We want to add a hollow-shaft rotary actuator to the range: motor, gearing, angle sensing and drive in one round case, with an open hole down the middle for the cables of the joints beyond. It's for small firms and university labs building humanoid arms, who buy a handful at a time from us or a specialist distributor, for the wrist, neck and shoulder roll. They bolt it in and expect it to run. Figure on 1,000 a year. It's a premium product: people pay for torque in a small space, but tooling has to earn its keep at that volume.

It has to carry 3.5 kg at 0.2 m in any attitude, so 7 N m continuous, with 25 N m for a second, and reach 200 rpm unloaded on 48 V. It turns endlessly and knows its output angle at power-up. Keep it within 65 mm across, 55 mm long and 500 g, with room for a 16 mm cable bundle. Supply is 24 to 48 V, 120 W at rated load, with CAN FD; both chain from joint to joint. It runs in rooms up to 40 °C, and grease mustn't creep out at the output.

The links already exist. The front one locates on a 39 mm pilot at least 1 mm proud, with 14 M2 screws on a 34 mm circle and 8 M2 on a 24 mm circle. The rear one covers the back face and takes seven M2.5 screws and two 2 mm dowels, all on a 52.4 mm circle. We have lathes, mills, grinders, printers and an assembly room here, and the usual outside firms for castings, mouldings, sheet metal, gear cutting, heat treatment, finishing and circuit boards.

**Design reasoning**

**What the arm asks**

The payload gives 3.5 x 9.81 x 0.2 = 6.9 N m, about the axis or tilting the output face, depending on attitude. The 25 N m peak sizes teeth, pins and keys. The cable hole takes the middle, so everything else is a ring around it.

**1. The cable tube sets every diameter**

A stainless tube, 18 mm inside and 20 outside, turns with the output and passes the 16 mm bundle. Cables then twist only by the joint's own turn and never touch the fast rotor.

Gearing inside the rotor would be shortest. But the rotor's bore is 30 mm, which leaves 5 mm of radial room round the tube. The full 65 mm envelope adds only 4 mm, and one planet wheel is 13 mm across. So motor and gears sit end to end: board, motor, gears, output bearing. The case comes to 57 mm across and 48 long.

**2. 19:1 from one carrier**

A sun round this tube needs a pitch diameter of about 24 mm. Inside 65 mm a ring could reach 56 mm, so a simple planetary stage gives 1 + 56/24 = 3.3. Two in series give 11, and at 90% efficiency ask 2.5 N m of the motor. A rotor enlarged from 36 to 44 mm gives about 1.69 x (44/36)² = 2.5 N m, with nothing over for drag, and a module scaled to 65 mm would weigh 432 x (65/57)² = 562 g. The mass rules it out.

I use stepped planets in two rings. The large step rolls in a fixed ring of 96 teeth, and the small step drives an output ring of 114. With a 48-tooth sun the ratio is (1 + 96/48) / (1 - 96/114) = 19. The carrier idles and carries no output torque. The price is more sliding in the teeth; I estimate 85% efficiency.

**3. Teeth sized for the peak**

At 25 N m each pinion carries 25 / (3 x 0.0228) = 365 N over 4.55 mm of face. At module 0.4 that is 200 MPa before the tooth's form factor; with about 3.4 for that, some 680 MPa at the root. Sun and planets are therefore carburised 16MnCr5. That sum shares the load equally; uneven sharing and fatigue have yet to be calculated against the steel's limit. The thin rings are cut from quenched and tempered 42CrMo4 and not quenched again, so they stay round.

Both planet steps have 24 teeth, and both rings' counts divide by three, so no planet needs timing. Wheel and pinion are separate pieces, because a hob can't run out beside the larger step. The pinion's teeth, cut shorter, continue as the spline that drives the wheel. Two needle rows, centred 5.1 mm apart, sit under the two meshes and resist tilting.

**4. One bearing for the link, a chain for the rotor**

A crossed roller bearing, 30 x 41 x 5, takes thrust, radial load and tilt. Two 30 x 42 x 7 ball bearings would add 9 mm and make 57, over the length limit.

The rotor runs on two 6704 bearings on the tube. The carrier runs on a 20 x 25 x 4 bearing in front and a 6705 behind. One wave washer preloads these four. The rear tube bearing floats on the tube, so the cover draws off with its board.

**5. Inside the joint, torque doesn't hang on screw friction**

- **Output:** four 2 mm dowels on a 12 mm radius carry 25 / (4 x 0.012) = 521 N each. The worst bearing stress is in the flange, 1.6 mm thick there: 521 / (2 x 1.6) = 163 MPa. For four dowels to share, web, flange and hub ring are reamed together and stay a set.
- **Fixed ring:** six keys, plus 0.06 mm of shrink on 52.8 mm. From 20 to 100 °C the aluminium outgrows the steel by 52.8 x 11e-6 x 80 = 0.046 mm. That leaves 0.014 mm, so the ring stays tight only if the tolerances of both seats take less; if they take more, ring and housing must be matched in pairs.
- **Case:** four 1.5 mm spring pins join housing, lug ring and cover, at 25 / (4 x 0.0262) = 239 N each.

The collar seats on a housing wall 2 mm thick. An M1.6 screw there would leave 0.2 mm each side, so its six axial screws are M1.

**6. Motor and heat**

The bought motor has a 50 mm stator. With an 11 mm stack it gives 0.44 N m rated and 1.55 peak, which just misses at the output, so I order it with 12 mm: by proportion, 0.48 and 1.69. Its peak shear is 1.69 / (2π x 0.018² x 0.012) = 69 kPa, for short bursts only.

The winding is for 4,000 rpm in place of 3,800. With the longer stack, the current grows from 3 A to 3 x 12/11 x 4,000/3,800 = 3.4 A rated, and from 12 to 13.8 A at the peak; the drive measures up to 23 A. It limits the current to what 25 N m takes, since teeth, pins and keys are sized for that. The limit is set once the gears' efficiency is measured. The stator is bonded into the aluminium housing, which passes heat to the cover and the link. At the waist's furrows the housing wall is only 0.65 mm.

**7. Two angles, one board**

A ring magnet on the rotor passes 0.5 mm from a sensor chip for commutation. The tube brings the output angle to the rear, where an aluminium half-ring turns 0.5 mm above coils in the same board. One signal period per turn makes it absolute.

The six bridge transistors press a silicone pad onto a raised part of the end cover. Three phase leads and two thermistor leads run under the coils to a plug that meets the board as the cover closes. Two bus sockets end 0.3 mm inside the rear face.

**8. Grease stays at the front**

An O-ring squeezed 10% runs on the output flange, and another seals the cap. A partition with a 0.15 mm gap round the carrier's boss slows grease on its way to the motor. The rear has no seal, because the link covers it.

**Making it**

At 1,000 a year, casting tools would save little: nearly every case surface is a fit or a thin wall and needs cutting anyway.

- **Housing, lug ring, cover, partition, encoder hub:** turned 6061-T6, milled where needed. Case pieces are anodised black.
- **Collar, bearing cap, carrier halves:** turned and milled 7075-T6, for small threads and pin holes.
- **Flange, hub ring, tube:** turned stainless steel; flange and tube seats are ground.
- **Sun, planets, web:** turned, then hobbed. The two rings and the wheels' bores are broached, so each must be open for the broach to pass.
- **Rotor hub, axles:** turned and ground steel.
- **Board and pad:** six-layer FR4; die-cut silicone.
- **Bought:** motor, bearings, needles, magnet, seals, washers, retaining ring, pins, screws, electronics.

**Putting it together**

1. Put main bearing and flange into the collar. Press the web into the output ring and the dowels into the web, bring this from below, add tube and hub ring, and tighten eight screws from below.
2. Fit seals and cap.
3. Build planets and carrier with grease, and slide a shim and then the carrier over the tube.
4. Bond the stator into the housing, lay in the partition, shrink in the fixed ring, then bond, pin and screw on the lug ring.
5. Bring this case over the planets from below and screw it to the collar.
6. Slide on the finished rotor, wave washer, encoder hub and retaining ring.
7. Fit the board to the cover, push both on, and screw down.

For service, six screws come out and the cover is pulled off its four tight pins, with the board. The stator and lug ring are bonded for good.

**Check against the brief**

- **7 N m continuous:** not shown yet, as the 85% is an estimate. 0.48 x 19 x 0.85 = 7.75, less about 0.3 N m of seal drag, is 7.45, and it needs a metal link as heat sink. An 11 mm stack would give 7.1 - 0.3 = 6.8. The 12 mm one is enough only if the gears reach (7 + 0.3) / (0.48 x 19) = 80% efficiency, which must be measured first; below that the stack must grow again.
- **25 N m for a second:** not shown either. 1.69 x 19 x 0.85 = 27.3, less the same drag, is 27.0, where an 11 mm stack would give 24.7. This holds only if the gears reach (25 + 0.3) / (1.69 x 19) = 79%.
- **200 rpm:** open until the drag is known. 4,000 / 19 = 210, where 3,800 rpm would leave no margin for drag. The motor falls to 200 only when drag takes 5% of its stall torque, at least 0.05 x 1.69 = 0.08 N m, and the seal takes 0.3 / (19 x 0.85) = 0.02. The gears' own drag is to be measured with their efficiency; if it takes the rest, the motor needs a faster winding.
- **3.5 kg in any attitude:** unproven. Lifting with the arm level, 7.45 against 6.9 N m, works if the gears reach those 80%; friction helps when it only holds. Tilt on the main bearing, the collar's small screws and the cover's six M1.6 screws is to be worked out and tested.
- **Endless turning:** met by the joint, which has no stop; cables through the bore still limit the turns unless the arm has a slip ring.
- **Angle at power-up:** met in principle, with one signal period per turn; accuracy to be tested.
- **65 x 55 mm:** met as drawn, 57 x 48. The brake must fit in the 7 mm left.
- **500 g:** met as drawn, on the estimate of 432 g; the brake must keep within the 68 g left. To be weighed.
- **16 mm bundle:** met, 18 mm.
- **Supply and bus:** 2.5 A x 48 V = 120 W, to be tested. Each socket has 2 x 6 pins of 2 A: five for each pole of the supply and two for CAN FD. Five carry 10 A, so a chain feeds four joints at rated load on 48 V and two at 120 W on 24 V, with no margin. Four pins a pole would carry 8 A and feed only one joint on 24 V, which is no chain. Peaks break this: on 48 V one joint at its 9.2 A peak and one at rated load take 11.7 A. Stronger pins, or drives that limit their joint current, must be settled before release.
- **40 °C rooms, grease:** to be tested, once the winding's temperature at 7 N m has been calculated.
- **Link patterns:** met as drawn, with circles of 34 and 24 mm in front and 52.4 mm behind; the 39 mm pilot stands 1.4 mm proud. Four of the eight inner threads are only 2.7 mm deep, as dowels lie under them. The front pattern has no dowels, so the link's own screws must hold 25 N m by friction; the preload for that has to go into the fitting instructions.
- **Cost:** not costed.

There is no brake, so an arm can sink without power and trap a hand. The rotor needs a spring-applied brake that holds more than 6.9 / 19 = 0.36 N m but yields to a firm push, to free a trapped hand; the margin for stopping a moving arm, and whether such a brake fits in the length and mass left, have to be worked out.

Weak spots: the rings are softer than the planets and will wear sooner; their life is still to be calculated, and if it's short they need a harder surface. Preload is 17 N at nominal sizes and may fall to about 5 N with narrow bearings; if the bearings need more, the shim must be matched to them. A damaged web, flange or hub ring means replacing all three.

Still open, and the model that follows has no brake:

- The brake and the chain's peak current hold up its release.
- Must a 24 V chain feed more than two joints?

design.py (build123d, millimetres) builds the pieces and their assembly, and ends with product, the parts list, where each made piece names the folder of its shop programs. Its other words: bodies: what moves as one, the first standing still; joins: how the copies of a body hold; joints: a tree, each at 0 in the pose drawn; flexible: thin and springy; couples: gears, screws, belts and cables; cables: drawn only; order: each copy with the way it comes from, and how far; show: about six seconds of the product at work; stands: false if it is held, hung or bolted down; mounted: what a wall, door or bench holds; part_of: the larger machine; yearly: how many are made in a year; spec: the ratings, loads, sizes and flows of such a product; drives: what moves each axis; tools: tool points with their payload; tolerances: datums, sizes and fits that matter, by piece. Part 1 of 2:

FILE: design.py
"""Hollow-shaft rotary actuator: frameless motor, 19:1 two-ring planetary stage, two encoders and the drive in one case."""

from collections import namedtuple
from math import acos, asin, copysign, cos, degrees, dist, pi, radians, sin, sqrt, tan

from build123d import *

# Heights (_Z) count from the rear face. Angles round the case count from the front (-Y) toward +X; those inside it, from +X.
# Profiles are (radius, height[, chamfer]), from the outer corner of the upper face down the outside and up the inside.

# Case
BODY_R = 28.5
COVER_Z, RING_Z, WAIST_Z, SLEEVE_Z, COLLAR_Z, CAP_Z, FACE_Z = 3.8, 10.2, 20.4, 36.1, 41, 46.6, 48
FIT = 0.01  # a pilot's clearance, off the shaft's radius
PRESS = 0.02  # interference between ground seats, on the shaft's radius
SHRINK = 0.03  # the same for the fixed ring gear, which goes into the heated housing and stays tight up to 100 C
BOND, STATOR_BOND = 0.02, 0.05  # glue lines; the stator's takes the growth of the warm housing
SEAT = 0.005  # a light press for keys, splines and the rotor's bearings, on the radius
CLAMP_GAP = 0.2  # left open beside a clamped race, so that the screws bear on the race of the narrowest bearing too
RELIEF_W, RELIEF_DEPTH = 0.8, 0.15  # for the grinding wheel, at a shoulder
SIDE = 51
SIDES = (SIDE, 180 - SIDE, 180 + SIDE, -SIDE)
ENDS = (0, 180)

# Screws: thread, pitch, clearance hole
M1, M16, M2, M25 = (1, 0.25, 1.1), (1.6, 0.35, 1.8), (2, 0.4, 2.2), (2.5, 0.45, 2.7)
LOW_HEAD_D, LOW_HEAD_H, SPOT_D, SPOT_R, STRIP_SPOT_R = 2.8, 0.6, 3, 27.8, 27.4

# Housing
WAIST_R, PANEL_R, POCKET_R = 27, 26, 25.8
PANEL_HALF, POCKET_FROM, POCKET_TO, RIB_W, POCKET_CORNER = 13.2, -7.2, 6.2, 0.8, 0.75
STRIP_W, STRIP_R, STRIP_SCREW_Z = 5.4, 28.2, 33.4
FURROW_D, FURROW_DEPTH, FURROW_Z, FURROW_L = 1, 0.3, 14, 7
SLEEVE_NOTCH_AT, SLEEVE_NOTCH_W, SLEEVE_NOTCH_H = 1.3, 2.2, 0.8
GEAR_BORE_R, GEAR_SEAT_R, FOOT_Z, FOOT_BORE_R = 26.5, 26.4, 7, 23.9
KEY_COUNT, KEY_START, KEY_R, KEY_D, KEY_MOUTH_D, KEY_Z, KEY_FLOOR_Z = 6, 30, 26, 3, 3.4, 26.4, 26.2

# Lug ring
END_LUG_Z, END_LUG_HALF, END_SCREW_Z = 11.6, 3.7, 8.6
SIDE_LUG_Z, SIDE_LUG_FROM, SIDE_LUG_TO, SIDE_SCREW_Z, LUG_FLAT_Z = 14.5, -5.2, 3, 10.6, 9
LUG_CHAMFER, LUG_BLEND, RING_CHAMFER, RING_CHAMFER_STOP = 0.7, 0.5, 0.6, 2.3
RING_PINHOLES, RING_PINHOLE_R, RING_PINHOLE_D, PINHOLE_DEPTH = (75, -75), 27.7, 0.7, 1.5
RING_BORE_R = 24.7
# Spring pins, tight in housing, ring and cover, carry the torque between them; unevenly spaced, they hold a turned cover clear of the motor plug
CLOCK_PINS, CLOCK_PIN_R, CLOCK_PIN_D, CLOCK_PIN_L, CLOCK_PIN_Z = (62, 143, 192, 297), 26.2, 1.5, 8, 1
CLOCK_SLOT_Z, CLOCK_HOLE_DEPTH = CLOCK_PIN_Z + CLOCK_PIN_L, COVER_Z - CLOCK_PIN_Z + 0.2

# Collar
COLLAR_SCREWS, COLLAR_SCREW_R, COLLAR_SCREW_L = (46, 90, 134, -134, -90, -46), 27.4, 8
COLLAR_PINHOLES, COLLAR_PINHOLE_D = (12, 57, 64, 86, -12, -57, -64, -86), 0.9
PAD_HALF, SCORE_DEPTH, PAD_GAP_H, NICKS, NICK_R, NICK_DEPTH = 1.7, 0.3, 0.6, (56, -56), 28.6, 0.55
SKIRT_R, SKIRT_Z, PLATE_Z, LIP_R, SPIGOT_R = 24.9, 29.1, 37.9, 18.8, 22.3
GROOVE_W, STATIC_SEAL_R, STATIC_SEAL_Z, CORD = 1.3, 21.5, 42.2, 1

# Bearing cap
CAP_R, CAP_RIM_Z, CAP_LAND_R, CAP_LAND_H, CAP_BORE_R = 26.3, 46.1, 21.3, 0.15, 19.7
CAP_SCREWS, CAP_SCREW_R, CAP_POCKET_D, CAP_POCKET_Z = 8, 24.3, 3.8, 44.6
FLUTE_D, FLUTE_OFFSET, FLUTE_R = 1, 1.8, 26.2
JACK_HOLES = (112.5, -112.5)
SEAL_GROOVE_R, SEAL_Z, CAP_BASE_Z = 20.4, 45.1, COLLAR_Z + CLAMP_GAP  # the turning O-ring is squeezed 10%

# Output
FLANGE_R, SEAM_R, MOUTH_R, STEP_Z = 19.5, 14.3, 9.5, 42.5
OUTER_HOLES, OUTER_HOLE_R, OUTER_THREAD, INNER_HOLES, INNER_HOLE_R, SINK_D = 14, 17, 2.7, 16, 12, 2.3
HUB_NECK_R, HUB_NECK_Z, JOINT_Z, RACE_SHOULDER_R = 13.6, 45, 39.9, 16.6
FLANGE_BASE_Z = JOINT_Z + CLAMP_GAP
TUBE_R, TUBE_BORE_R, TUBE_END_Z, TUBE_PILOT_R, TUBE_FLANGE_Z = 10, 9, 0.3, 10.1, 41.7
STACK_SCREWS, STACK_HEAD_Z, STACK_SLOT_W = 8, 38.2, 4.2
DOWEL_D, SHORT_DOWEL_L = 2, 4  # m6 in H7
DOWELS, DOWEL_L, DOWEL_Z, DOWEL_STOP_Z = [22.5 + 90 * k for k in range(4)], 8, 36.4, 44.9  # through web, flange and hub ring, shut in between two steps with end room for the clamp to close

# Bearings: bore, outside, width; and the height of each one's lower face
MAIN, B6704, B6705, B2520 = (30, 41, 5), (20, 27, 4), (25, 32, 4), (20, 25, 4)
MAIN_Z, CARRIER_TOP_BEARING_Z, CARRIER_LOW_BEARING_Z, ROTOR_BEARING_Z, REAR_BEARING_Z = 38.7, 31.8, 20.4, 10, 0.5
MAIN_TOP_Z = MAIN_Z + MAIN[2]

# Gears
# Shift and addendum are in modules; a ring's teeth point inward. Wheel and pinion have the same count and both rings' counts divide by three, so the planets need no timing.
Gear = namedtuple("Gear", "teeth module shift addendum")
SUN_G, WHEEL_G, FIXED_G = Gear(48, 0.5, -0.2, 0.8), Gear(24, 0.5, 0.2, 1), Gear(96, 0.5, 0.2, -0.7)
PINION_G, OUTPUT_G = Gear(24, 0.4, 0, 1), Gear(114, 0.4, 0, -0.7)
PRESSURE_ANGLE, BACKLASH, DEDENDUM = 20, 0.02, 1.25
PLANETS = (0, 120, 240)
ORBIT_R = SUN_G.module * (SUN_G.teeth + WHEEL_G.teeth) / 2
CARRIER_RATIO = 1 / (1 - FIXED_G.teeth * PINION_G.teeth / (WHEEL_G.teeth * OUTPUT_G.teeth))
RATIO, EFFICIENCY = (1 + FIXED_G.teeth / SUN_G.teeth) * CARRIER_RATIO, 0.85
GEAR_Z, FIXED_TOP_Z, FIXED_SKIRT_R, KEY_ROOT_R, KEY_FILLET = 24.8, 28.9, 24.8, 25.95, 0.8
CUP_R, CUP_Z, CUP_TEETH_Z, WEB_RIM_R, WEB_BORE_R, WEB_Z, WEB_TOP_Z = 24.6, 29.5, 34.6, 21.8, 10.15, 36.1, 37.6  # the output ring ends clear of the planet wheels as the wave washer lifts them
SUN_TOP_Z, SUN_SPIGOT_R, SUN_SPIGOT_Z, SUN_BORE_R = 29.2, 11.15, 20, 10.2
JOURNAL_SWELL = 0.015  # taken off the radius of the rotor hub's journal, which the sun's press widens by 0.009
PLANET_Z, PLANET_L, WHEEL_W = 25.05, 9, 4
# The pinion's teeth run on, shortened, as the wheel's spline, and the output ring's as the web's; both are pressed on their tips, with retaining compound in the flanks.
SPLINE_BORE_R, SPLINE_R, WEB_SPLINE_BORE_R, SPLINE_PLAY = 4.45, 4.65, 22.65, 0.01
AXLE_D, AXLE_COLLAR_D, AXLE_COLLAR_W, STUB_D, STUB_L, STUB_MOUTH_D = 4, 5.6, 1.2, 2.5, 1.2, 2.8
NEEDLE_D, NEEDLE_L, NEEDLES, WASHER_D, WASHER_T = 1, 3.8, 15, 8, 0.2
PLANET_BORE_R, PLANET_MIDDLE_Z = AXLE_D / 2 + NEEDLE_D, PLANET_Z + PLANET_L / 2

# Carrier
CARRIER_R, CARRIER_BOSS_R, CARRIER_BOSS_Z, BASE_Z, SPLIT_Z, ROOF_Z, CARRIER_TOP_Z = 21.5, 17, 20.7, 23.5, 29.6, 34.3, 35.8
BASE_BORE_R, ROOF_BORE_R, WHEEL_SLOT_W, PINION_SLOT_W = 15.2, 11.8, 13.6, 11.4
CARRIER_SCREWS, CARRIER_SCREW_R, CARRIER_HEAD_Z, CARRIER_HEAD_D = [a + b for a in PLANETS for b in (42, 78)], 18.4, 32, 4.2
CARRIER_DOWELS, CARRIER_DOWEL_DEPTH = (60, 180), SHORT_DOWEL_L / 2 + 0.1
DOWEL_SLOT_L, DOWEL_SLOT_ANGLE = 2.4, sum(CARRIER_DOWELS) / 2 - 90  # the roof takes the second dowel in a slot, H9 across, that points at the first
PARTITION_Z, PARTITION_T, GREASE_GAP, NECK_Z = 22.4, 0.8, 0.15, 20.8  # the partition's neck makes a gap seal round the carrier's boss

# Motor
STATOR_R, STATOR_BORE_R, STACK_Z, STACK_L, SLOTS = 25, 18.3, 8.4, 12, 24
BACK_IRON, TOOTH_W, SHOE_T, SLOT_OPENING, COIL_W, COIL_FROM, COIL_TO, END_TURN = 1.5, 2.5, 0.6, 1.2, 4.8, 19.1, 23.3, 1.4
ROTOR_R, YOKE_R, ROTOR_BORE_R, POLES, MAGNET_GAP, ROTOR_STOP_Z = 18, 16.4, 15, 22, 0.7, 19.4
HUB_END_Z, HUB_STOP_R, HUB_STOP_TOP_Z = 7.4, 15.9, 20.1
PHASE_PINS, SENSE_PINS, PIN_R, PIN_D, PIN_END_Z, THERMISTOR = (52, 82, 142), (151, 160), 21.8, 1, 4.5, (19.8, 165)
PLUG_Z, PLUG_RAIL_RS, TERMINAL, PLUG_TABS, TAB_D, TAB_TOP_Z = 6.2, (23, 23.8), 2.5, (52.5, 157.5), 1.5, 8.2  # the tabs clock stator and plug in the housing's foot

# Encoders and board
TARGET_T, MOTOR_TARGET_RS, MOTOR_SENSOR, SENSOR_SIZE = 1.2, (ROTOR_BORE_R, 17.2), (17.2, 258), (3, 3, 0.9)
TARGET_Z = STACK_Z - TARGET_T
VANE_RS, VANE_Z, VANE_T = (11.5, 14.3), 6.3, 0.6  # a half ring over the coils of the board's inductive encoder; the retaining ring passes inside it, spread on the tube
ENCODER_R, ENCODER_Z, ENCODER_FLANGE_Z, WAVE_Z, WAVE_RS, WAVE_T, WAVES = 13.2, 7.9, 8.9, 9.5, (10.1, 11.1), 0.3, 3
TONGUE_W, TONGUE_R, TONGUE_RELIEF_D, TUBE_KEYWAY_R = 1.5, 9.6, 1.2, 9.55
CLIP_GROOVE_D, CLIP_GROOVE_W, CLIP_W, CLIP_T = 19.34, 0.66, 1.4, 0.53  # spiral retaining ring VSM-20
CLIP_Z = ENCODER_Z - CLIP_T
BOARD_R, BOARD_BORE_R, BOARD_Z, BOARD_T = 24.3, 10.4, 4.8, 1
BOARD_TOP_Z = BOARD_Z + BOARD_T
POSTS, PEGS, POST_R, POST_D, PEG_HOLE_D = (36, 112, 171, 270), (26, 181), 21.4, 4.4, 2.05  # screws, and the two spring pins that place the board
BRIDGE, HIGH_SIDE_R, LOW_SIDE_R, FET_SIZE = (67, 97, 127), 20.4, 16.2, (3.3, 3.3, 1)
SOCKETS, SOCKET_R, SOCKET_SIZE, WINDOW_SIZE, WINDOW_CORNER = (241, 299), 18.8, (4.9, 10.15, 4.5), (5.3, 10.55), 0.6

# End cover
NOTCH_COUNT, NOTCH_W, NOTCH_Z, EARTH_FACE_R, EARTH_Z, EARTH_CORNER = 7, 3.6, 3, 27.2, 1.55, 1
COVER_SCREWS, COVER_SCREW_R = [k * 360 / NOTCH_COUNT for k in range(1, NOTCH_COUNT)], 26.3
KEYWAYS, KEYWAY_W, KEYWAY_R = (33, -33), 2.5, 26.4
MOUNT_HOLES, MOUNT_DOWELS, MOUNT_R = [(k + 0.5) * 360 / NOTCH_COUNT for k in range(NOTCH_COUNT)], (90, -90), 26.2  # for the link: threads between the notches, and two reamed holes
FLOOR_Z, RIM_R, BOSS_R, BOSS_Z, COVER_BORE_R = 1, 23.8, 13.7, 4.5, 11.7
SINK_TO, SINK_Z, ROOM_CORNER = 136, 3, 1.7
PAD_T, PAD_RS, PAD_ANGLES, PAD_CORNER = 1, (14.4, 22.4), (59, 134), 0.6  # squeezed 20% by the transistors


def polar(r, angle):
    return r * cos(radians(angle)), r * sin(radians(angle))


def round_case(r, angles):
    return [polar(r, a - 90) for a in angles]


def circle_of(r, count, start=0):
    return [polar(r, start + k * 360 / count) for k in range(count)]


def facing(angle, r, z=0):
    """The plane that looks outward from the case at that angle: x runs round the case, y up."""
    return Plane(origin=(*polar(r, angle - 90), z), x_dir=(*polar(1, angle), 0), z_dir=(*polar(1, angle - 90), 0))


def hand(angle):
    """Mirrors the side features about both upright planes."""
    return copysign(1, sin(radians(2 * angle)))


def chamfered(profile):
    points = []
    for before, corner, after in zip(profile[-1:] + profile[:-1], profile, profile[1:] + profile[:1]):
        if len(corner) == 2:
            points.append(corner)
            continue
        for other in (before, after):
            share = corner[2] / dist(corner[:2], other[:2])
            points.append(tuple(c + (o - c) * share for c, o in zip(corner[:2], other)))
    return points


def section(profile):
    with BuildSketch(Plane.XZ, mode=Mode.PRIVATE) as sketch:
        Polygon(*chamfered(profile)[::-1], align=None)
    return sketch.sketch


def sector(r0, r1, start, end):
    with BuildSketch(mode=Mode.PRIVATE) as sketch:
        with BuildLine():
            inner, outer = (CenterArc((0, 0), r, start, end - start) for r in (r0, r1))
            Line(inner @ 0, outer @ 0)
            Line(inner @ 1, outer @ 1)
        make_face()
    return sketch.sketch


def sharp_corners(sketch):
    meeting = lambda v: [e.tangent_at(t) for e in sketch.edges() for t in (0, 1) if (e @ t - Vector(v)).length < FIT]
    return [v for v in sketch.vertices() if abs(meeting(v)[0].dot(meeting(v)[1])) < 0.99]


def pitch_r(gear):
    return gear.module * gear.teeth / 2


def tip_r(gear):
    return pitch_r(gear) + gear.addendum * gear.module


def root_r(gear):
    return pitch_r(gear) + gear.module * (DEDENDUM if gear.addendum < 0 else gear.shift - DEDENDUM)


def tooth_corners(gear, radii=None, play=0):
    """Each tooth (a ring's: each gap), wider by play, as root, middle and tip of its two involute flanks; the first stands on +X."""
    pitch, inward = pitch_r(gear), gear.addendum < 0
    base = pitch * cos(radians(PRESSURE_ANGLE))
    involute = lambda r: tan(acos(base / r)) - acos(base / r)
    width = gear.module * (pi / 2 + 2 * gear.shift * tan(radians(PRESSURE_ANGLE))) + (BACKLASH if inward else -BACKLASH) + play
    half = lambda r: degrees(width / 2 / pitch + involute(pitch) - involute(max(r, base)))
    radii = radii or ((tip_r(gear) - 0.05, pitch, root_r(gear)) if inward else (root_r(gear), pitch, tip_r(gear) + 0.05))
    return [[polar(r, k * 360 / gear.teeth + way * half(r)) for way in (-1, 1) for r in radii[::-way]] for k in range(gear.teeth)]


def toothed(gear, radii=None, play=0):
    corners = tooth_corners(gear, radii, play)
    with BuildSketch(mode=Mode.PRIVATE) as sketch:
        edges = []
        for tooth, following in zip(corners, corners[1:] + corners[:1]):
            edges += [Edge.make_three_point_arc(*tooth[:3]), Edge.make_line(*tooth[2:4]), Edge.make_three_point_arc(*tooth[3:]), Edge.make_line(tooth[5], following[0])]
        add(Face(Wire(edges)))
    return sketch.sketch


def spur_gear(profile, teeth):
    with BuildPart(mode=Mode.PRIVATE) as part:
        revolve(section(profile), Axis.Z)
        with BuildSketch():
            Circle(BODY_R)
            add(teeth, mode=Mode.SUBTRACT)
        extrude(amount=FACE_Z, mode=Mode.SUBTRACT)
    return part.part


def ball_slot(plane, length, d):
    """An upright slot with a round bottom, whose axis lies in the plane."""
    with BuildPart(mode=Mode.PRIVATE) as slot:
        with BuildSketch(plane):
            SlotOverall(length, d, rotation=90)
            split(bisect_by=Plane.YZ)
        revolve(axis=Axis(plane.origin, (0, 0, 1)))
        with BuildSketch(plane):
            SlotOverall(length, d, rotation=90)
        extrude(amount=4)
    return slot.part


def blind_hole(d, depth, drill=None, past=0):
    """A hole down from z = 0 that ends in the drill's point; a tapped one goes on past its thread at the drill's size."""
    core = (drill or d) / 2
    wall = [(d / 2, 0), (d / 2, -depth)] + ([(core, -depth), (core, -depth - past)] if drill else [])
    with BuildPart(mode=Mode.PRIVATE) as hole:
        revolve(section([*wall, (0, -depth - past - core * tan(radians(20))), (0, 0)]), Axis.Z)
    return hole.part


def tapped(screw, depth):
    d, pitch, _ = screw
    return blind_hole(d, depth, d - pitch, 1.6 * pitch)


def reamed(d, depth):
    return blind_hole(d, depth, d - 0.2, 0.6)


# ---------------------------------------------------------------- case

HOUSING = [(BODY_R, SLEEVE_Z, 0.4), (BODY_R, WAIST_Z), (WAIST_R - BOND, WAIST_Z), (WAIST_R - BOND, FOOT_Z, 0.3), (FOOT_BORE_R, FOOT_Z, 0.2),
           (FOOT_BORE_R, STACK_Z), (STATOR_R + STATOR_BOND, STACK_Z), (STATOR_R + STATOR_BOND, PARTITION_Z, 0.4), (GEAR_SEAT_R, PARTITION_Z),
           (GEAR_SEAT_R, FIXED_TOP_Z - 0.4), (GEAR_BORE_R, FIXED_TOP_Z), (GEAR_BORE_R, SLEEVE_Z, 0.3)]
FURROW_AT = PANEL_HALF - FURROW_D / 2 + 0.05  # its axis, aside from the panel's middle line and out along it
FURROW_OUT = sqrt((PANEL_R - FURROW_DEPTH + FURROW_D / 2) ** 2 - FURROW_AT ** 2)
COLLAR_THREAD = COLLAR_SCREW_L - (COLLAR_Z - SLEEVE_Z) + 0.5


def waist_pockets(angle):
    """The floor's radius, and the rectangles (from, to, bottom, top) that make up the recess in the waist at that angle."""
    if angle in ENDS:
        return PANEL_R, [(-PANEL_HALF, PANEL_HALF, END_LUG_Z, WAIST_Z), (-PANEL_HALF, -END_LUG_HALF, RING_Z, WAIST_Z), (END_LUG_HALF, PANEL_HALF, RING_Z, WAIST_Z)]
    boxes = [(POCKET_FROM, SIDE_LUG_TO - RIB_W, SIDE_LUG_Z, WAIST_Z), (POCKET_FROM, SIDE_LUG_FROM, RING_Z, WAIST_Z), (SIDE_LUG_TO, POCKET_TO, RING_Z, WAIST_Z)]
    return POCKET_R, [(*sorted((a * hand(angle), b * hand(angle))), low, high) for a, b, low, high in boxes]


def lug_screw_z(angle):
    return END_SCREW_Z if angle in ENDS else SIDE_SCREW_Z


def make_housing():
    with BuildPart() as part:
        revolve(section(HOUSING), Axis.Z)
        for angle in ENDS + SIDES:
            floor, boxes = waist_pockets(angle)
            with BuildPart(mode=Mode.SUBTRACT):
                with BuildSketch(facing(angle, BODY_R)):
                    for a, b, low, high in boxes:
                        with Locations(((a + b) / 2, (low + high) / 2)):
                            RectangleRounded(b - a, high - low, POCKET_CORNER)
                extrude(amount=-BODY_R / 3)
                Cylinder(floor, 2 * SLEEVE_Z, mode=Mode.SUBTRACT)
            with Locations(facing(angle, BODY_R, lug_screw_z(angle))):
                Hole(M16[0] / 2, BODY_R - FOOT_BORE_R + 0.2)
        for angle in ENDS:
            middle = facing(angle, FURROW_OUT, FURROW_Z)
            for along in (-FURROW_AT, FURROW_AT):
                add(ball_slot(middle.shift_origin(middle.from_local_coords((along, 0))), FURROW_L, FURROW_D), mode=Mode.SUBTRACT)
        for angle in SIDES:
            with BuildSketch(facing(angle, STRIP_R, (WAIST_Z + SLEEVE_Z) / 2)):
                Rectangle(STRIP_W, SLEEVE_Z - WAIST_Z)
            with BuildSketch(facing(angle, WAIST_R, WAIST_Z)):
                with Locations((SLEEVE_NOTCH_AT * hand(angle), 0)):
                    RectangleRounded(SLEEVE_NOTCH_W, 2 * SLEEVE_NOTCH_H, POCKET_CORNER)
            extrude(amount=2, mode=Mode.SUBTRACT)
            with Locations(facing(angle, STRIP_R, STRIP_SCREW_Z)):
                CounterBoreHole(M16[2] / 2, SPOT_D / 2, STRIP_R - STRIP_SPOT_R, 3)
        with Locations(Plane.XY.offset(SLEEVE_Z)), PolarLocations(KEY_R, KEY_COUNT, KEY_START):
            CounterSinkHole(KEY_D / 2, KEY_MOUTH_D / 2, SLEEVE_Z - KEY_FLOOR_Z, 90)
        with BuildSketch():
            with Locations(*[Rot(Z=a - 90) * Pos(CLOCK_PIN_R + 2, 0) for a in CLOCK_PINS]):
                SlotCenterToCenter(4, CLOCK_PIN_D)
            with Locations(*[polar(FOOT_BORE_R, a) for a in PLUG_TABS]):
                Circle(TAB_D / 2)
        extrude(amount=CLOCK_SLOT_Z, mode=Mode.SUBTRACT)
        with Locations(Plane.XY.offset(SLEEVE_Z)), Locations(*round_case(COLLAR_SCREW_R, COLLAR_SCREWS)):
            add(tapped(M1, COLLAR_THREAD), mode=Mode.SUBTRACT)
    return part.part


COLLAR = [(SPIGOT_R - FIT, MAIN_TOP_Z - 0.2, 0.3), (SPIGOT_R - FIT, STATIC_SEAL_Z + GROOVE_W / 2), (STATIC_SEAL_R, STATIC_SEAL_Z + GROOVE_W / 2),
          (STATIC_SEAL_R, STATIC_SEAL_Z - GROOVE_W / 2), (SPIGOT_R - FIT, STATIC_SEAL_Z - GROOVE_W / 2), (SPIGOT_R - FIT, COLLAR_Z), (BODY_R, COLLAR_Z, 0.15),
          (BODY_R, SLEEVE_Z, 0.15), (GEAR_BORE_R - FIT, SLEEVE_Z), (GEAR_BORE_R - FIT, SKIRT_Z, 0.3), (SKIRT_R, SKIRT_Z, 0.1), (SKIRT_R, PLATE_Z),
          (LIP_R, PLATE_Z), (LIP_R, MAIN_Z), (MAIN[1] / 2, MAIN_Z), (MAIN[1] / 2, MAIN_TOP_Z - 0.2, 0.3)]
CAP_THREAD = COLLAR_Z - PLATE_Z + 2.2 * M16[1]


def pad_scores(angle):
    """Where the two scores beside a collar screw lie, as (along, out) on the side's plane."""
    middle = BODY_R * sin(radians(COLLAR_SCREWS[0] - SIDE))
    return [(u * hand(angle), BODY_R * cos(asin(u / BODY_R)) - SCORE_DEPTH) for u in (middle - PAD_HALF, middle + PAD_HALF)]


def make_collar():
    with BuildPart() as part:
        revolve(section(COLLAR), Axis.Z)
        with Locations(Plane.XY.offset(COLLAR_Z)):
            with PolarLocations(CAP_SCREW_R, CAP_SCREWS):
                add(tapped(M16, CAP_THREAD), mode=Mode.SUBTRACT)
            with Locations(*round_case(COLLAR_SCREW_R, COLLAR_SCREWS)):
                Hole(M1[2] / 2, COLLAR_Z - SLEEVE_Z)
            with Locations(*round_case(COLLAR_SCREW_R, COLLAR_PINHOLES)):
                add(blind_hole(COLLAR_PINHOLE_D, PINHOLE_DEPTH), mode=Mode.SUBTRACT)
            with Locations(*round_case(NICK_R, NICKS)):
                Cone(0, 2 * NICK_DEPTH, 2 * NICK_DEPTH, mode=Mode.SUBTRACT)
        for angle in SIDES:
            with Locations(facing(angle, GEAR_BORE_R, STRIP_SCREW_Z)):
                Hole(M16[0] / 2, 3)
            with BuildSketch(Plane.XY.offset(SLEEVE_Z).rotated((0, 0, angle))):
                for along, out in pad_scores(angle):
                    Polygon((along, -out), (along - 1, -out - 1), (along + 1, -out - 1), align=None)
            extrude(amount=COLLAR_Z - SLEEVE_Z, mode=Mode.SUBTRACT)
            with BuildSketch(facing(angle, STRIP_R, SLEEVE_Z + PAD_GAP_H / 2)):
                Rectangle(BODY_R / 2, PAD_GAP_H)
            extrude(amount=1, mode=Mode.SUBTRACT)
    return part.part


CAP = [(CAP_LAND_R, CAP_Z), (CAP_LAND_R + CAP_LAND_H, CAP_Z - CAP_LAND_H), (CAP_R, CAP_RIM_Z, 0.15), (CAP_R, CAP_BASE_Z, 0.15), (SPIGOT_R, CAP_BASE_Z, 0.3), (SPIGOT_R, MAIN_TOP_Z), (CAP_BORE_R, MAIN_TOP_Z),
       (CAP_BORE_R, SEAL_Z - GROOVE_W / 2), (SEAL_GROOVE_R, SEAL_Z - GROOVE_W / 2), (SEAL_GROOVE_R, SEAL_Z + GROOVE_W / 2), (CAP_BORE_R, SEAL_Z + GROOVE_W / 2), (CAP_BORE_R, CAP_Z, 0.2)]


def make_bearing_cap():
    with BuildPart() as part:
        revolve(section(CAP), Axis.Z)
        with BuildSketch(Plane.XY.offset(CAP_POCKET_Z)):
            with PolarLocations(CAP_SCREW_R + 2, CAP_SCREWS):
                SlotCenterToCenter(4, CAP_POCKET_D)
        extrude(amount=CAP_Z, mode=Mode.SUBTRACT)
        with BuildSketch(Plane.XY.offset(COLLAR_Z)):
            with PolarLocations(CAP_SCREW_R, CAP_SCREWS):
                Circle(M16[2] / 2)
            with PolarLocations(FLUTE_R + 1, CAP_SCREWS), GridLocations(0, 2 * FLUTE_OFFSET, 1, 2):
                SlotCenterToCenter(2, FLUTE_D)
            with Locations(*round_case(CAP_SCREW_R, JACK_HOLES)):
                Circle(M2[0] / 2)
        extrude(amount=CAP_Z, mode=Mode.SUBTRACT)
    return part.part


LUG_RING = [(BODY_R, SIDE_LUG_Z, LUG_CHAMFER), (BODY_R, COVER_Z, 0.15), (RING_BORE_R, COVER_Z, 0.3), (RING_BORE_R, FOOT_Z), (WAIST_R, FOOT_Z), (WAIST_R, SIDE_LUG_Z, 0.3)]


def lugs():
    """Each lug's angle, its two flanks and its top."""
    flanks = lambda a: (-END_LUG_HALF, END_LUG_HALF, END_LUG_Z) if a in ENDS else (*sorted((SIDE_LUG_FROM * hand(a), SIDE_LUG_TO * hand(a))), SIDE_LUG_Z)
    return sorted((a % 360, *flanks(a)) for a in ENDS + SIDES)


def ring_chamfers():
    """The arcs between the lugs, as angles from +X; the chamfer runs out short of each lug."""
    at = lambda angle, along: angle - 90 + degrees(asin(along / BODY_R))
    return [(at(a[0], a[2] + RING_CHAMFER_STOP), at(b[0] or 360, b[1] - RING_CHAMFER_STOP)) for a, b in zip(lugs(), lugs()[1:] + lugs()[:1])]


def make_lug_ring():
    with BuildPart() as part:
        revolve(section(LUG_RING), Axis.Z)
        with BuildPart(mode=Mode.SUBTRACT):
            with Locations((0, 0, RING_Z)):
                Cylinder(BODY_R + 1, SIDE_LUG_Z, align=(Align.CENTER, Align.CENTER, Align.MIN))
            for angle, a, b, top in lugs():
                with BuildSketch(facing(angle, BODY_R + 2)) as lug:
                    Polygon(*chamfered([(a - 1, RING_Z), (a - 1, FOOT_Z), (b + 1, FOOT_Z), (b + 1, RING_Z), (b, RING_Z), (b, top, LUG_CHAMFER), (a, top, LUG_CHAMFER), (a, RING_Z)]), align=None)
                    fillet(lug.vertices().group_by(Axis.Y)[1].sort_by(Axis.X)[1:3], LUG_BLEND)
                extrude(amount=-BODY_R / 3, mode=Mode.SUBTRACT)
        tip, reach = (BODY_R + 0.2, RING_Z - RING_CHAMFER - 0.2), RING_CHAMFER + 0.4
        for start, end in ring_chamfers():
            vee = section([tip, (tip[0] - reach, tip[1] + reach), (tip[0] + reach, tip[1] + reach)])
            revolve(vee.rotate(Axis.Z, start), Axis.Z, end - start, mode=Mode.SUBTRACT)
            with Locations(*[(*polar(tip[0], a), tip[1]) for a in (start, end)]):
                Cone(0, reach - FIT, reach, align=(Align.CENTER, Align.CENTER, Align.MIN), mode=Mode.SUBTRACT)
        for angle in SIDES:
            with BuildSketch(facing(angle, STRIP_R, LUG_FLAT_Z)):
                Rectangle(BODY_R / 2, SIDE_LUG_Z, align=(Align.CENTER, Align.MIN))
            extrude(amount=1, mode=Mode.SUBTRACT)
        for angle in ENDS + SIDES:
            with Locations(facing(angle, BODY_R, lug_screw_z(angle))):
                CounterBoreHole(M16[2] / 2, SPOT_D / 2, BODY_R - SPOT_R, 2)
        with Locations(Plane.XY.offset(RING_Z)), Locations(*round_case(RING_PINHOLE_R, RING_PINHOLES)):
            add(blind_hole(RING_PINHOLE_D, PINHOLE_DEPTH), mode=Mode.SUBTRACT)
        with BuildSketch(Plane.XY.offset(COVER_Z)):
            with Locations(*round_case(COVER_SCREW_R, COVER_SCREWS)):
                Circle(M16[0] / 2)
            with Locations(*round_case(CLOCK_PIN_R, CLOCK_PINS)):
                Circle(CLOCK_PIN_D / 2)
        extrude(amount=FOOT_Z - COVER_Z + 2.2 * M16[1], mode=Mode.SUBTRACT)
    return part.part


END_COVER = [(RIM_R - 0.4, BOARD_Z), (RIM_R - 0.4, BOSS_Z), (RING_BORE_R - FIT, BOSS_Z, 0.3), (RING_BORE_R - FIT, COVER_Z), (BODY_R, COVER_Z, 0.15), (BODY_R, 0, 0.2),
             (COVER_BORE_R, 0, 0.1), (COVER_BORE_R, REAR_BEARING_Z), (B2520[1] / 2 + FIT, REAR_BEARING_Z), (B2520[1] / 2 + FIT, BOSS_Z, 0.3), (BOSS_R + 1, BOSS_Z), (BOSS_R + 1, BOARD_Z)]
POST_THREAD, PEG_DEPTH = 2.6, SHORT_DOWEL_L - BOARD_T


def cover_room(lower):
    """The room for the board's parts, between the posts; its lower level leaves the transistors' heat sink standing."""
    with BuildSketch(mode=Mode.PRIVATE) as room:
        Circle(RIM_R)
        Circle(BOSS_R, mode=Mode.SUBTRACT)
        with Locations(*[Rot(Z=a) * Pos(POST_R + 2, 0) for a in POSTS + PEGS]):
            SlotCenterToCenter(4, POST_D, mode=Mode.SUBTRACT)
        for peg in PEGS:
            add(sector(POST_R - POST_D / 2, RIM_R + 1, *sorted((peg, min(POSTS, key=lambda a: abs(a - peg))))), mode=Mode.SUBTRACT)
        if lower:
            add(sector(BOSS_R - 1, RIM_R + 1, POSTS[0], SINK_TO), mode=Mode.SUBTRACT)
        fillet(sharp_corners(room), ROOM_CORNER)
    return room.sketch


def make_end_cover():
    with BuildPart() as part:
        revolve(section(END_COVER), Axis.Z)
        for floor in (SINK_Z, FLOOR_Z):
            with BuildSketch(Plane.XY.offset(floor)):
                add(cover_room(floor == FLOOR_Z))
            extrude(amount=BOARD_Z, mode=Mode.SUBTRACT)
        with Locations(Plane.XY.offset(BOARD_Z)):
            with Locations(*[polar(POST_R, a) for a in POSTS]):
                add(tapped(M16, POST_THREAD), mode=Mode.SUBTRACT)
            with Locations(*[polar(POST_R, a) for a in PEGS]):
                add(reamed(DOWEL_D, PEG_DEPTH), mode=Mode.SUBTRACT)
        with Locations(Plane.XY.offset(COVER_Z)), Locations(*round_case(CLOCK_PIN_R, CLOCK_PINS)):
            add(blind_hole(CLOCK_PIN_D, CLOCK_HOLE_DEPTH), mode=Mode.SUBTRACT)
        with BuildSketch():
            with Locations(*[Rot(Z=a) * Pos(SOCKET_R, 0) for a in SOCKETS]):
                RectangleRounded(*WINDOW_SIZE, WINDOW_CORNER)
            with Locations(*round_case(COVER_SCREW_R, COVER_SCREWS)):
                Circle(M16[2] / 2)
            with Locations(*round_case(MOUNT_R, MOUNT_HOLES)):
                Circle(M25[0] / 2)
            with Locations(*round_case(MOUNT_R, MOUNT_DOWELS)):
                Circle(DOWEL_D / 2)
        extrude(amount=COVER_Z, mode=Mode.SUBTRACT)
        with BuildSketch():
            with Locations(*[Rot(Z=a - 90) * Pos(COVER_SCREW_R + 2, 0) for a in COVER_SCREWS]):
                SlotCenterToCenter(4, NOTCH_W)
        extrude(amount=NOTCH_Z, mode=Mode.SUBTRACT)
        for angle in KEYWAYS:
            add(ball_slot(facing(angle, KEYWAY_R), 2 * NOTCH_Z, KEYWAY_W), mode=Mode.SUBTRACT)
        with BuildSketch(facing(0, EARTH_FACE_R)):
            RectangleRounded(NOTCH_W, 2 * NOTCH_Z, EARTH_CORNER)
        extrude(amount=3, mode=Mode.SUBTRACT)
        with Locations(facing(0, EARTH_FACE_R, EARTH_Z)):
            add(tapped(M16, EARTH_FACE_R - RIM_R + 2.2 * M16[1]), mode=Mode.SUBTRACT)
    return part.part


# ---------------------------------------------------------------- output

FLANGE = [(FLANGE_R, FACE_Z, 0.15), (FLANGE_R, MAIN_TOP_Z + 0.3, 0.2), (RACE_SHOULDER_R, MAIN_TOP_Z + 0.3), (RACE_SHOULDER_R, MAIN_TOP_Z), (MAIN[0] / 2, MAIN_TOP_Z),
          (MAIN[0] / 2, FLANGE_BASE_Z, 0.3), (TUBE_PILOT_R, FLANGE_BASE_Z, 0.1), (TUBE_PILOT_R, TUBE_FLANGE_Z, 0.3), (HUB_NECK_R + 0.1, TUBE_FLANGE_Z),
          (HUB_NECK_R + 0.1, HUB_NECK_Z - 0.2), (SEAM_R, HUB_NECK_Z - 0.2), (SEAM_R, FACE_Z, 0.15)]


def make_output_flange():
    with BuildPart() as part:
        revolve(section(FLANGE), Axis.Z)
        with Locations(Plane.XY.offset(FACE_Z)), PolarLocations(OUTER_HOLE_R, OUTER_HOLES, 90):
            add(tapped(M2, OUTER_THREAD), mode=Mode.SUBTRACT)
            CounterSinkHole(M2[0] / 2, SINK_D / 2, 1, 90)
        with PolarLocations(INNER_HOLE_R, STACK_SCREWS):
            Hole(M2[2] / 2, STEP_Z)
        with Locations(*[polar(INNER_HOLE_R, a) for a in DOWELS]):
            Hole(DOWEL_D / 2, STEP_Z)
    return part.part


HUB_RING = [(SEAM_R - FIT, FACE_Z, 0.15), (SEAM_R - FIT, HUB_NECK_Z, 0.3), (HUB_NECK_R, HUB_NECK_Z), (HUB_NECK_R, STEP_Z, 0.2), (MOUTH_R, STEP_Z, 0.1), (MOUTH_R, FACE_Z, 0.6)]


LINK_HOLES = [a for a in ((k + 0.5) * 360 / STACK_SCREWS for k in range(INNER_HOLES - STACK_SCREWS)) if a not in DOWELS]


def make_hub_ring():
    """Every second thread is the link's; four of those end blind, over the dowels."""
    with BuildPart() as part:
        revolve(section(HUB_RING), Axis.Z)
        with Locations(Plane.XY.offset(FACE_Z)):
            with PolarLocations(INNER_HOLE_R, STACK_SCREWS):
                Hole(M2[0] / 2)
            with Locations(*[polar(INNER_HOLE_R, a) for a in LINK_HOLES]):
                CounterSinkHole(M2[0] / 2, SINK_D / 2, None, 90)
            with Locations(*[polar(INNER_HOLE_R, a) for a in DOWELS]):
                Hole((M2[0] - M2[1]) / 2)
                CounterSinkHole(M2[0] / 2, SINK_D / 2, OUTER_THREAD, 90)
        with Locations(*[(*polar(INNER_HOLE_R, a), STEP_Z) for a in DOWELS]):
            Cylinder(DOWEL_D / 2, 2 * (DOWEL_STOP_Z - STEP_Z), mode=Mode.SUBTRACT)
    return part.part


TUBE = [(HUB_NECK_R, STEP_Z, 0.1), (HUB_NECK_R, TUBE_FLANGE_Z, 0.2), (TUBE_PILOT_R - FIT, TUBE_FLANGE_Z), (TUBE_PILOT_R - FIT, FLANGE_BASE_Z), (TUBE_R - FIT, FLANGE_BASE_Z - 0.4),
        (TUBE_R - FIT, CLIP_Z + CLIP_GROOVE_W), (CLIP_GROOVE_D / 2, CLIP_Z + CLIP_GROOVE_W), (CLIP_GROOVE_D / 2, CLIP_Z), (TUBE_R - FIT, CLIP_Z),
        (TUBE_R - FIT, TUBE_END_Z, 0.3), (TUBE_BORE_R, TUBE_END_Z, 0.2), (TUBE_BORE_R, STEP_Z - 1), (MOUTH_R - 0.1, STEP_Z)]
TUBE_HOLES = [k * 360 / STACK_SCREWS for k in range(STACK_SCREWS)] + DOWELS


def make_output_tube():
    """Its flange is clamped between output flange and hub ring."""
    with BuildPart() as part:
        revolve(section(TUBE), Axis.Z)
        with Locations(*[(*polar(INNER_HOLE_R, a), STEP_Z) for a in TUBE_HOLES]):
            Hole(M2[2] / 2, STEP_Z - TUBE_FLANGE_Z)
        with BuildSketch(facing(0, TUBE_KEYWAY_R)):
            SlotCenterToCenter(2 * WAVE_Z, TONGUE_W, rotation=90)
        extrude(amount=1, mode=Mode.SUBTRACT)
    return part.part


OUTPUT_GEAR = [(CUP_R, WEB_TOP_Z, 0.2), (CUP_R, CUP_Z, 0.2), (tip_r(OUTPUT_G), CUP_Z, 0.3), (tip_r(OUTPUT_G), CUP_TEETH_Z - 0.1), (WEB_SPLINE_BORE_R, CUP_TEETH_Z + 0.05), (WEB_SPLINE_BORE_R, WEB_TOP_Z, 0.2)]
WEB_R = root_r(OUTPUT_G) + 2 * SEAT
WEB_SPLINE_RS = (WEB_SPLINE_BORE_R - 0.05, (WEB_SPLINE_BORE_R + WEB_R) / 2, WEB_R + 0.05)
OUTPUT_WEB = [(MAIN[0] / 2, JOINT_Z, 0.3), (MAIN[0] / 2, MAIN_Z), (RACE_SHOULDER_R, MAIN_Z), (RACE_SHOULDER_R, WEB_TOP_Z), (WEB_R, WEB_TOP_Z, 0.1), (WEB_R, CUP_TEETH_Z, 0.2),
              (WEB_RIM_R, CUP_TEETH_Z), (WEB_RIM_R, WEB_Z), (WEB_BORE_R, WEB_Z), (WEB_BORE_R, JOINT_Z)]


def make_output_ring_gear():
    with BuildPart() as part:
        revolve(section(OUTPUT_GEAR), Axis.Z)
        extrude(toothed(OUTPUT_G), amount=WEB_TOP_Z, dir=(0, 0, 1), mode=Mode.SUBTRACT)
    return part.part


def make_output_web():
    with BuildPart() as part:
        add(spur_gear(OUTPUT_WEB, toothed(OUTPUT_G, WEB_SPLINE_RS, -SPLINE_PLAY)))
        with BuildSketch(Plane.XY.offset(WEB_Z)):
            with PolarLocations(INNER_HOLE_R - 2, STACK_SCREWS):
                SlotCenterToCenter(4, STACK_SLOT_W)
        extrude(amount=STACK_HEAD_Z - WEB_Z, mode=Mode.SUBTRACT)
        with PolarLocations(INNER_HOLE_R, STACK_SCREWS):
            Hole(M2[2] / 2, JOINT_Z)
        with Locations(*[(*polar(INNER_HOLE_R, a), JOINT_Z) for a in DOWELS]):
            CounterBoreHole(DOWEL_D / 2 - 0.1, DOWEL_D / 2, JOINT_Z - DOWEL_Z, JOINT_Z - WEB_Z + 0.1)
    return part.part


# ---------------------------------------------------------------- planetary stage

def relief(r, shoulder):
    return [(r - RELIEF_DEPTH, shoulder), (r - RELIEF_DEPTH, shoulder - RELIEF_W), (r, shoulder - RELIEF_W)]


KEY_TIP_R, FIXED_PILOT_R, FIXED_Z, RIM_FLOOR_Z = KEY_R + KEY_D / 2 + SEAT, GEAR_SEAT_R + SHRINK, PARTITION_Z + PARTITION_T, KEY_Z - 0.2
FIXED_GEAR = [(KEY_TIP_R + 0.1, FIXED_TOP_Z), (KEY_TIP_R + 0.1, KEY_Z), *relief(FIXED_PILOT_R, KEY_Z), (FIXED_PILOT_R, FIXED_Z, 0.3), (FIXED_SKIRT_R, FIXED_Z, 0.1), (FIXED_SKIRT_R, GEAR_Z),
              (tip_r(FIXED_G), GEAR_Z), (tip_r(FIXED_G), FIXED_TOP_Z, 0.3)]


def keyed_rim():
    with BuildSketch(mode=Mode.PRIVATE) as rim:
        Circle(KEY_ROOT_R)
        with PolarLocations(KEY_R, KEY_COUNT, KEY_START):
            Circle(KEY_D / 2 + SEAT)
        fillet(sharp_corners(rim), KEY_FILLET)
    return rim.sketch


def make_fixed_ring_gear():
    with BuildPart() as part:
        revolve(section(FIXED_GEAR), Axis.Z)
        with BuildSketch(Plane.XY.offset(RIM_FLOOR_Z)):
            Circle(BODY_R)
            add(keyed_rim(), mode=Mode.SUBTRACT)
        extrude(amount=FIXED_TOP_Z - RIM_FLOOR_Z, mode=Mode.SUBTRACT)
        extrude(toothed(FIXED_G), amount=FIXED_TOP_Z, dir=(0, 0, 1), mode=Mode.SUBTRACT)
    return part.part


SUN = [(tip_r(SUN_G), SUN_TOP_Z, 0.3), (tip_r(SUN_G), GEAR_Z), *relief(SUN_SPIGOT_R + PRESS, GEAR_Z), (SUN_SPIGOT_R + PRESS, SUN_SPIGOT_Z, 0.3), (SUN_BORE_R, SUN_SPIGOT_Z, 0.1), (SUN_BORE_R, SUN_TOP_Z, 0.3)]
PINION = [(tip_r(PINION_G), PLANET_L, 0.2), (tip_r(PINION_G), WHEEL_W), (SPLINE_R + SEAT, WHEEL_W), (SPLINE_R + SEAT, 0, 0.2), (PLANET_BORE_R, 0, 0.1), (PLANET_BORE_R, PLANET_L, 0.1)]
WHEEL = [(tip_r(WHEEL_G), WHEEL_W, 0.1), (tip_r(WHEEL_G), 0, 0.2), (SPLINE_BORE_R, 0, 0.1), (SPLINE_BORE_R, WHEEL_W, 0.2)]
SPLINE_RS = (SPLINE_BORE_R - 0.05, (SPLINE_BORE_R + SPLINE_R) / 2, SPLINE_R)
AXLE_HALF, RACE_R, STUB_R = (ROOF_Z - GEAR_Z) / 2 - FIT, AXLE_D / 2 - SEAT, STUB_D / 2 + 2 * SEAT
HALF_AXLE = [(0, AXLE_HALF + STUB_L), (STUB_R, AXLE_HALF + STUB_L, 0.15), (STUB_R, AXLE_HALF), (RACE_R, AXLE_HALF, 0.1), (RACE_R, AXLE_COLLAR_W / 2), (AXLE_COLLAR_D / 2, AXLE_COLLAR_W / 2, 0.1)]
AXLE = HALF_AXLE + [(r, -z, *chamfer) for r, z, *chamfer in HALF_AXLE[::-1]]


def make_sun_gear():
    return spur_gear(SUN, toothed(SUN_G))


def make_planet_pinion():
    return spur_gear(PINION, toothed(PINION_G))


def make_planet_wheel():
    with BuildPart() as part:
        add(spur_gear(WHEEL, toothed(WHEEL_G)))
        extrude(toothed(PINION_G, SPLINE_RS, SPLINE_PLAY), amount=WHEEL_W, dir=(0, 0, 1), mode=Mode.SUBTRACT)
    return part.part


def make_planet_axle():
    """Its shoulders stand between the carrier's halves, and its collar keeps a row of needles under each mesh."""
    with BuildPart() as part:
        revolve(section(AXLE), Axis.Z)
    return part.part


LOW_LIP_Z = CARRIER_LOW_BEARING_Z + B6705[2]
CARRIER_BASE = [(CARRIER_R, SPLIT_Z), (CARRIER_R, BASE_Z, 0.2), (CARRIER_BOSS_R, BASE_Z), (CARRIER_BOSS_R, CARRIER_BOSS_Z, 0.2), (B6705[1] / 2 + FIT, CARRIER_BOSS_Z, 0.2),
                (B6705[1] / 2 + FIT, LOW_LIP_Z), (BASE_BORE_R, LOW_LIP_Z), (BASE_BORE_R, SPLIT_Z)]
CARRIER_ROOF = [(CARRIER_R, CARRIER_TOP_Z, 0.4), (CARRIER_R, SPLIT_Z), (ROOF_BORE_R, SPLIT_Z), (ROOF_BORE_R, CARRIER_TOP_BEARING_Z),
                (B2520[1] / 2 + FIT, CARRIER_TOP_BEARING_Z), (B2520[1] / 2 + FIT, CARRIER_TOP_Z, 0.3)]


def make_carrier_base():
    with BuildPart() as part:
        revolve(section(CARRIER_BASE), Axis.Z)
        with BuildSketch(Plane.XY.offset(GEAR_Z)):
            with PolarLocations(ORBIT_R, len(PLANETS)):
                Rectangle(CARRIER_R, WHEEL_SLOT_W)
        extrude(amount=SPLIT_Z, mode=Mode.SUBTRACT)
        with Locations(Plane.XY.offset(GEAR_Z)), PolarLocations(ORBIT_R, len(PLANETS)):
            add(reamed(STUB_D, GEAR_Z - BASE_Z + 0.6), mode=Mode.SUBTRACT)
            CounterSinkHole(STUB_D / 2, STUB_MOUTH_D / 2, 1, 90)
        with Locations(*[(*polar(CARRIER_SCREW_R, a), SPLIT_Z) for a in CARRIER_DOWELS]):
            add(reamed(DOWEL_D, CARRIER_DOWEL_DEPTH), mode=Mode.SUBTRACT)
        with Locations(*[polar(CARRIER_SCREW_R, a) for a in CARRIER_SCREWS]):
            Hole(M2[0] / 2, SPLIT_Z)
    return part.part


def make_carrier_roof():
    """The first dowel places it on the base, and the second, in its slot, only clocks it."""
    hole, slot = (polar(CARRIER_SCREW_R, a) for a in CARRIER_DOWELS)
    with BuildPart() as part:
        revolve(section(CARRIER_ROOF), Axis.Z)
        with BuildSketch():
            with PolarLocations(ORBIT_R, len(PLANETS)):
                Rectangle(CARRIER_R, PINION_SLOT_W)
        extrude(amount=ROOF_Z, mode=Mode.SUBTRACT)
        with Locations(*[Pos(*polar(ORBIT_R, a), ROOF_Z) * Rot(X=180) for a in PLANETS]):
            CounterSinkHole(STUB_D / 2, STUB_MOUTH_D / 2, None, 90)
        with Locations(Pos(*hole, SPLIT_Z) * Rot(X=180)):
            add(reamed(DOWEL_D, CARRIER_DOWEL_DEPTH), mode=Mode.SUBTRACT)
        with BuildSketch(Plane.XY.offset(SPLIT_Z)):
            with Locations(slot):
                SlotOverall(DOWEL_SLOT_L, DOWEL_D, rotation=DOWEL_SLOT_ANGLE)
        extrude(amount=CARRIER_DOWEL_DEPTH, mode=Mode.SUBTRACT)
        with Locations(*[(*polar(CARRIER_SCREW_R, a), CARRIER_TOP_Z) for a in CARRIER_SCREWS]):
            CounterBoreHole(M2[2] / 2, CARRIER_HEAD_D / 2, CARRIER_TOP_Z - CARRIER_HEAD_Z)
    return part.part


NECK_R = CARRIER_BOSS_R + GREASE_GAP
PARTITION = [(GEAR_SEAT_R - FIT, FIXED_Z), (GEAR_SEAT_R - FIT, PARTITION_Z, 0.3), (NECK_R + PARTITION_T, PARTITION_Z), (NECK_R + PARTITION_T, NECK_Z, 0.2), (NECK_R, NECK_Z), (NECK_R, FIXED_Z, 0.2)]


def make_partition():
    with BuildPart() as part:
        revolve(section(PARTITION), Axis.Z)
    return part.part


# ---------------------------------------------------------------- motor and encoders

ROTOR_SEAT_Z = ROTOR_BEARING_Z + 2 * B6704[2]
JOURNAL_R = B6705[0] / 2 - JOURNAL_SWELL

ROTOR_HUB = [(JOURNAL_R, GEAR_Z, 0.3), (JOURNAL_R, CARRIER_LOW_BEARING_Z), (B6705[0] / 2 + 0.9, CARRIER_LOW_BEARING_Z), (B6705[0] / 2 + 0.9, HUB_STOP_TOP_Z),
             (HUB_STOP_R, HUB_STOP_TOP_Z), (HUB_STOP_R, ROTOR_STOP_Z), (ROTOR_BORE_R - BOND, ROTOR_STOP_Z), (ROTOR_BORE_R - BOND, HUB_END_Z, 0.2),
             (B6704[1] / 2 - SEAT, HUB_END_Z, 0.3), (B6704[1] / 2 - SEAT, ROTOR_SEAT_Z),
             (B6704[1] / 2 - 0.8, ROTOR_SEAT_Z), (B6704[1] / 2 - 0.8, ROTOR_SEAT_Z + 0.3), (SUN_SPIGOT_R, ROTOR_SEAT_Z + 0.3), (SUN_SPIGOT_R, GEAR_Z, 0.3)]
ENCODER_HUB = [(WAVE_RS[1] + 0.2, WAVE_Z), (WAVE_RS[1] + 0.2, ENCODER_FLANGE_Z), (ENCODER_R, ENCODER_FLANGE_Z), (ENCODER_R, VANE_Z + VANE_T), (VANE_RS[1], VANE_Z + VANE_T),
               (VANE_RS[1], VANE_Z), (VANE_RS[0], VANE_Z), (VANE_RS[0], ENCODER_Z), (TONGUE_R, ENCODER_Z), (TONGUE_R, WAVE_Z)]


def make_rotor_hub():
    with BuildPart() as part:
        revolve(section(ROTOR_HUB), Axis.Z)
    return part.part


def tongued_bore():
    """The encoder hub's bore, with a tongue for the tube's keyway and a relief for the cutter at each side of it."""
    with BuildSketch(mode=Mode.PRIVATE) as bore:
        Circle(TUBE_R)
        with Locations((0, -TUBE_R)):
            Rectangle(TONGUE_W - FIT, 2 * (TUBE_R - TONGUE_R), mode=Mode.SUBTRACT)
        with Locations((0, -TUBE_R)), GridLocations(TONGUE_W - FIT + TONGUE_RELIEF_D, 0, 2, 1):
            SlotCenterToCenter(2 * (TUBE_R - TONGUE_R), TONGUE_RELIEF_D, rotation=90)
        Circle(TUBE_R + TONGUE_RELIEF_D, mode=Mode.INTERSECT)
    return bore.sketch


def make_encoder_hub():
    """It slides on the tube up to the wave washer, and stands on a retaining ring, which sets the washer's height."""
    with BuildPart() as part:
        revolve(section(ENCODER_HUB), Axis.Z)
        extrude(tongued_bore(), amount=WAVE_Z, dir=(0, 0, 1), mode=Mode.SUBTRACT)
        Box(2 * BODY_R, BODY_R, ENCODER_Z, align=(Align.CENTER, Align.MAX, Align.MIN), mode=Mode.SUBTRACT)
    return part.part


def plain_ring(r0, r1, height):
    with BuildPart() as part:
        with BuildSketch():
            Circle(r1)
            Circle(r0, mode=Mode.SUBTRACT)
        extrude(amount=height)
    return part.part


def make_stator():
    with BuildPart() as part:
        with BuildSketch(Plane.XY.offset(STACK_Z)):
            Circle(STATOR_R)
            Circle(STATOR_R - BACK_IRON, mode=Mode.SUBTRACT)
            Circle(STATOR_BORE_R + SHOE_T)
            with PolarLocations(STATOR_BORE_R, SLOTS, 180 / SLOTS):
                Rectangle(4 * SHOE_T, SLOT_OPENING, mode=Mode.SUBTRACT)
            with PolarLocations((STATOR_R + STATOR_BORE_R) / 2, SLOTS):
                Rectangle(STATOR_R - STATOR_BORE_R - SHOE_T, TOOTH_W)
            Circle(STATOR_BORE_R, mode=Mode.SUBTRACT)
        extrude(amount=STACK_L)
        chamfer(part.edges().filter_by(GeomType.CIRCLE).group_by(SortBy.RADIUS)[-1], 0.2)
    return part.part


def make_stator_winding():
    with BuildPart() as coil:
        with BuildSketch(Plane.YZ.offset(COIL_FROM)):
            with Locations((0, STACK_Z + STACK_L / 2)):
                RectangleRounded(COIL_W, STACK_L + 2 * END_TURN, END_TURN)
                Rectangle(TOOTH_W, STACK_L, mode=Mode.SUBTRACT)
        extrude(amount=COIL_TO - COIL_FROM)
    with BuildPart() as part:
        with PolarLocations(0, SLOTS):
            add(coil.part)
        revolve(section([(COIL_TO - 0.3, STACK_Z - 0.2), (COIL_TO - 0.3, STACK_Z - 0.8), (COIL_TO - 1, STACK_Z - 0.8), (COIL_TO - 1, STACK_Z - 0.2)]), Axis.Z)  # star point
    return part.part


LEAD_Z = (BOARD_TOP_Z + STACK_Z - END_TURN) / 2
MOTOR_PINS = [polar(PIN_R, a) for a in PHASE_PINS + SENSE_PINS]


def make_motor_plug():
    """Three phase pins and two for the thermistor, on a rail under the end turns."""
    with BuildPart() as part:
        with BuildSketch(Plane.XY.offset(PLUG_Z)):
            add(sector(*PLUG_RAIL_RS, PHASE_PINS[0], SENSE_PINS[-1]))
            with Locations(*[Rot(Z=a) * Pos(PIN_R, 0) for a in PHASE_PINS + SENSE_PINS]):
                Rectangle(TERMINAL, TERMINAL)
        extrude(amount=STACK_Z - END_TURN - PLUG_Z)
        with BuildSketch(Plane.XY.offset(PLUG_Z)):
            with Locations(*[polar(FOOT_BORE_R, a) for a in PLUG_TABS]):
                Circle(TAB_D / 2 - BOND)
        extrude(amount=TAB_TOP_Z - PLUG_Z)
        with BuildSketch(Plane.XY.offset(PLUG_Z)):
            with Locations(*MOTOR_PINS):
                Circle(PIN_D / 2)
        extrude(amount=PIN_END_Z - PLUG_Z)
        chamfer(part.edges().group_by(Axis.Z)[0], PIN_D / 4)
    return part.part


def make_thermistor():
    with BuildPart() as part:
        Box(1.6, 1, 0.6, align=(Align.CENTER, Align.CENTER, Align.MAX))
    return part.part


def make_rotor():
    with BuildPart() as part:
        with BuildSketch(Plane.XY.offset(STACK_Z)):
            Circle(ROTOR_R)
            with PolarLocations(ROTOR_R, POLES):
                Rectangle(2 * (ROTOR_R - YOKE_R), MAGNET_GAP, mode=Mode.SUBTRACT)
        extrude(amount=STACK_L)
        with Locations((0, 0, STACK_Z + STACK_L)):
            CounterBoreHole(ROTOR_BORE_R, HUB_STOP_R + 0.2, STACK_Z + STACK_L - ROTOR_STOP_Z)
        chamfer(part.edges().filter_by(GeomType.CIRCLE).group_by(SortBy.RADIUS)[0], 0.2)
    return part.part


def make_motor_encoder_magnet():
    r0, r1 = MOTOR_TARGET_RS
    with BuildPart() as part:
        revolve(section([(r1, TARGET_T), (r1, 0), (r0, 0), (r0, TARGET_T, 0.15)]), Axis.Z)
    return part.part


def make_wave_washer():
    """Fitted at 0.5 from a free height of 1.4: 17 N through both rotor bearings and both carrier bearings, and 5 N or more where these are narrow."""
    swing = (ROTOR_BEARING_Z - WAVE_Z - WAVE_T) / 2
    rims = [Edge.make_spline([Vector(*polar(r, a), swing * (1 + cos(radians(WAVES * a)))) for a in range(0, 360, 10)], periodic=True) for r in WAVE_RS]
    with BuildPart() as part:
        add(Solid.extrude(Face.make_surface_from_curves(*rims), (0, 0, WAVE_T)))
    return part.part


# ---------------------------------------------------------------- electronics

RECEPTACLE_HOLE_D = 2
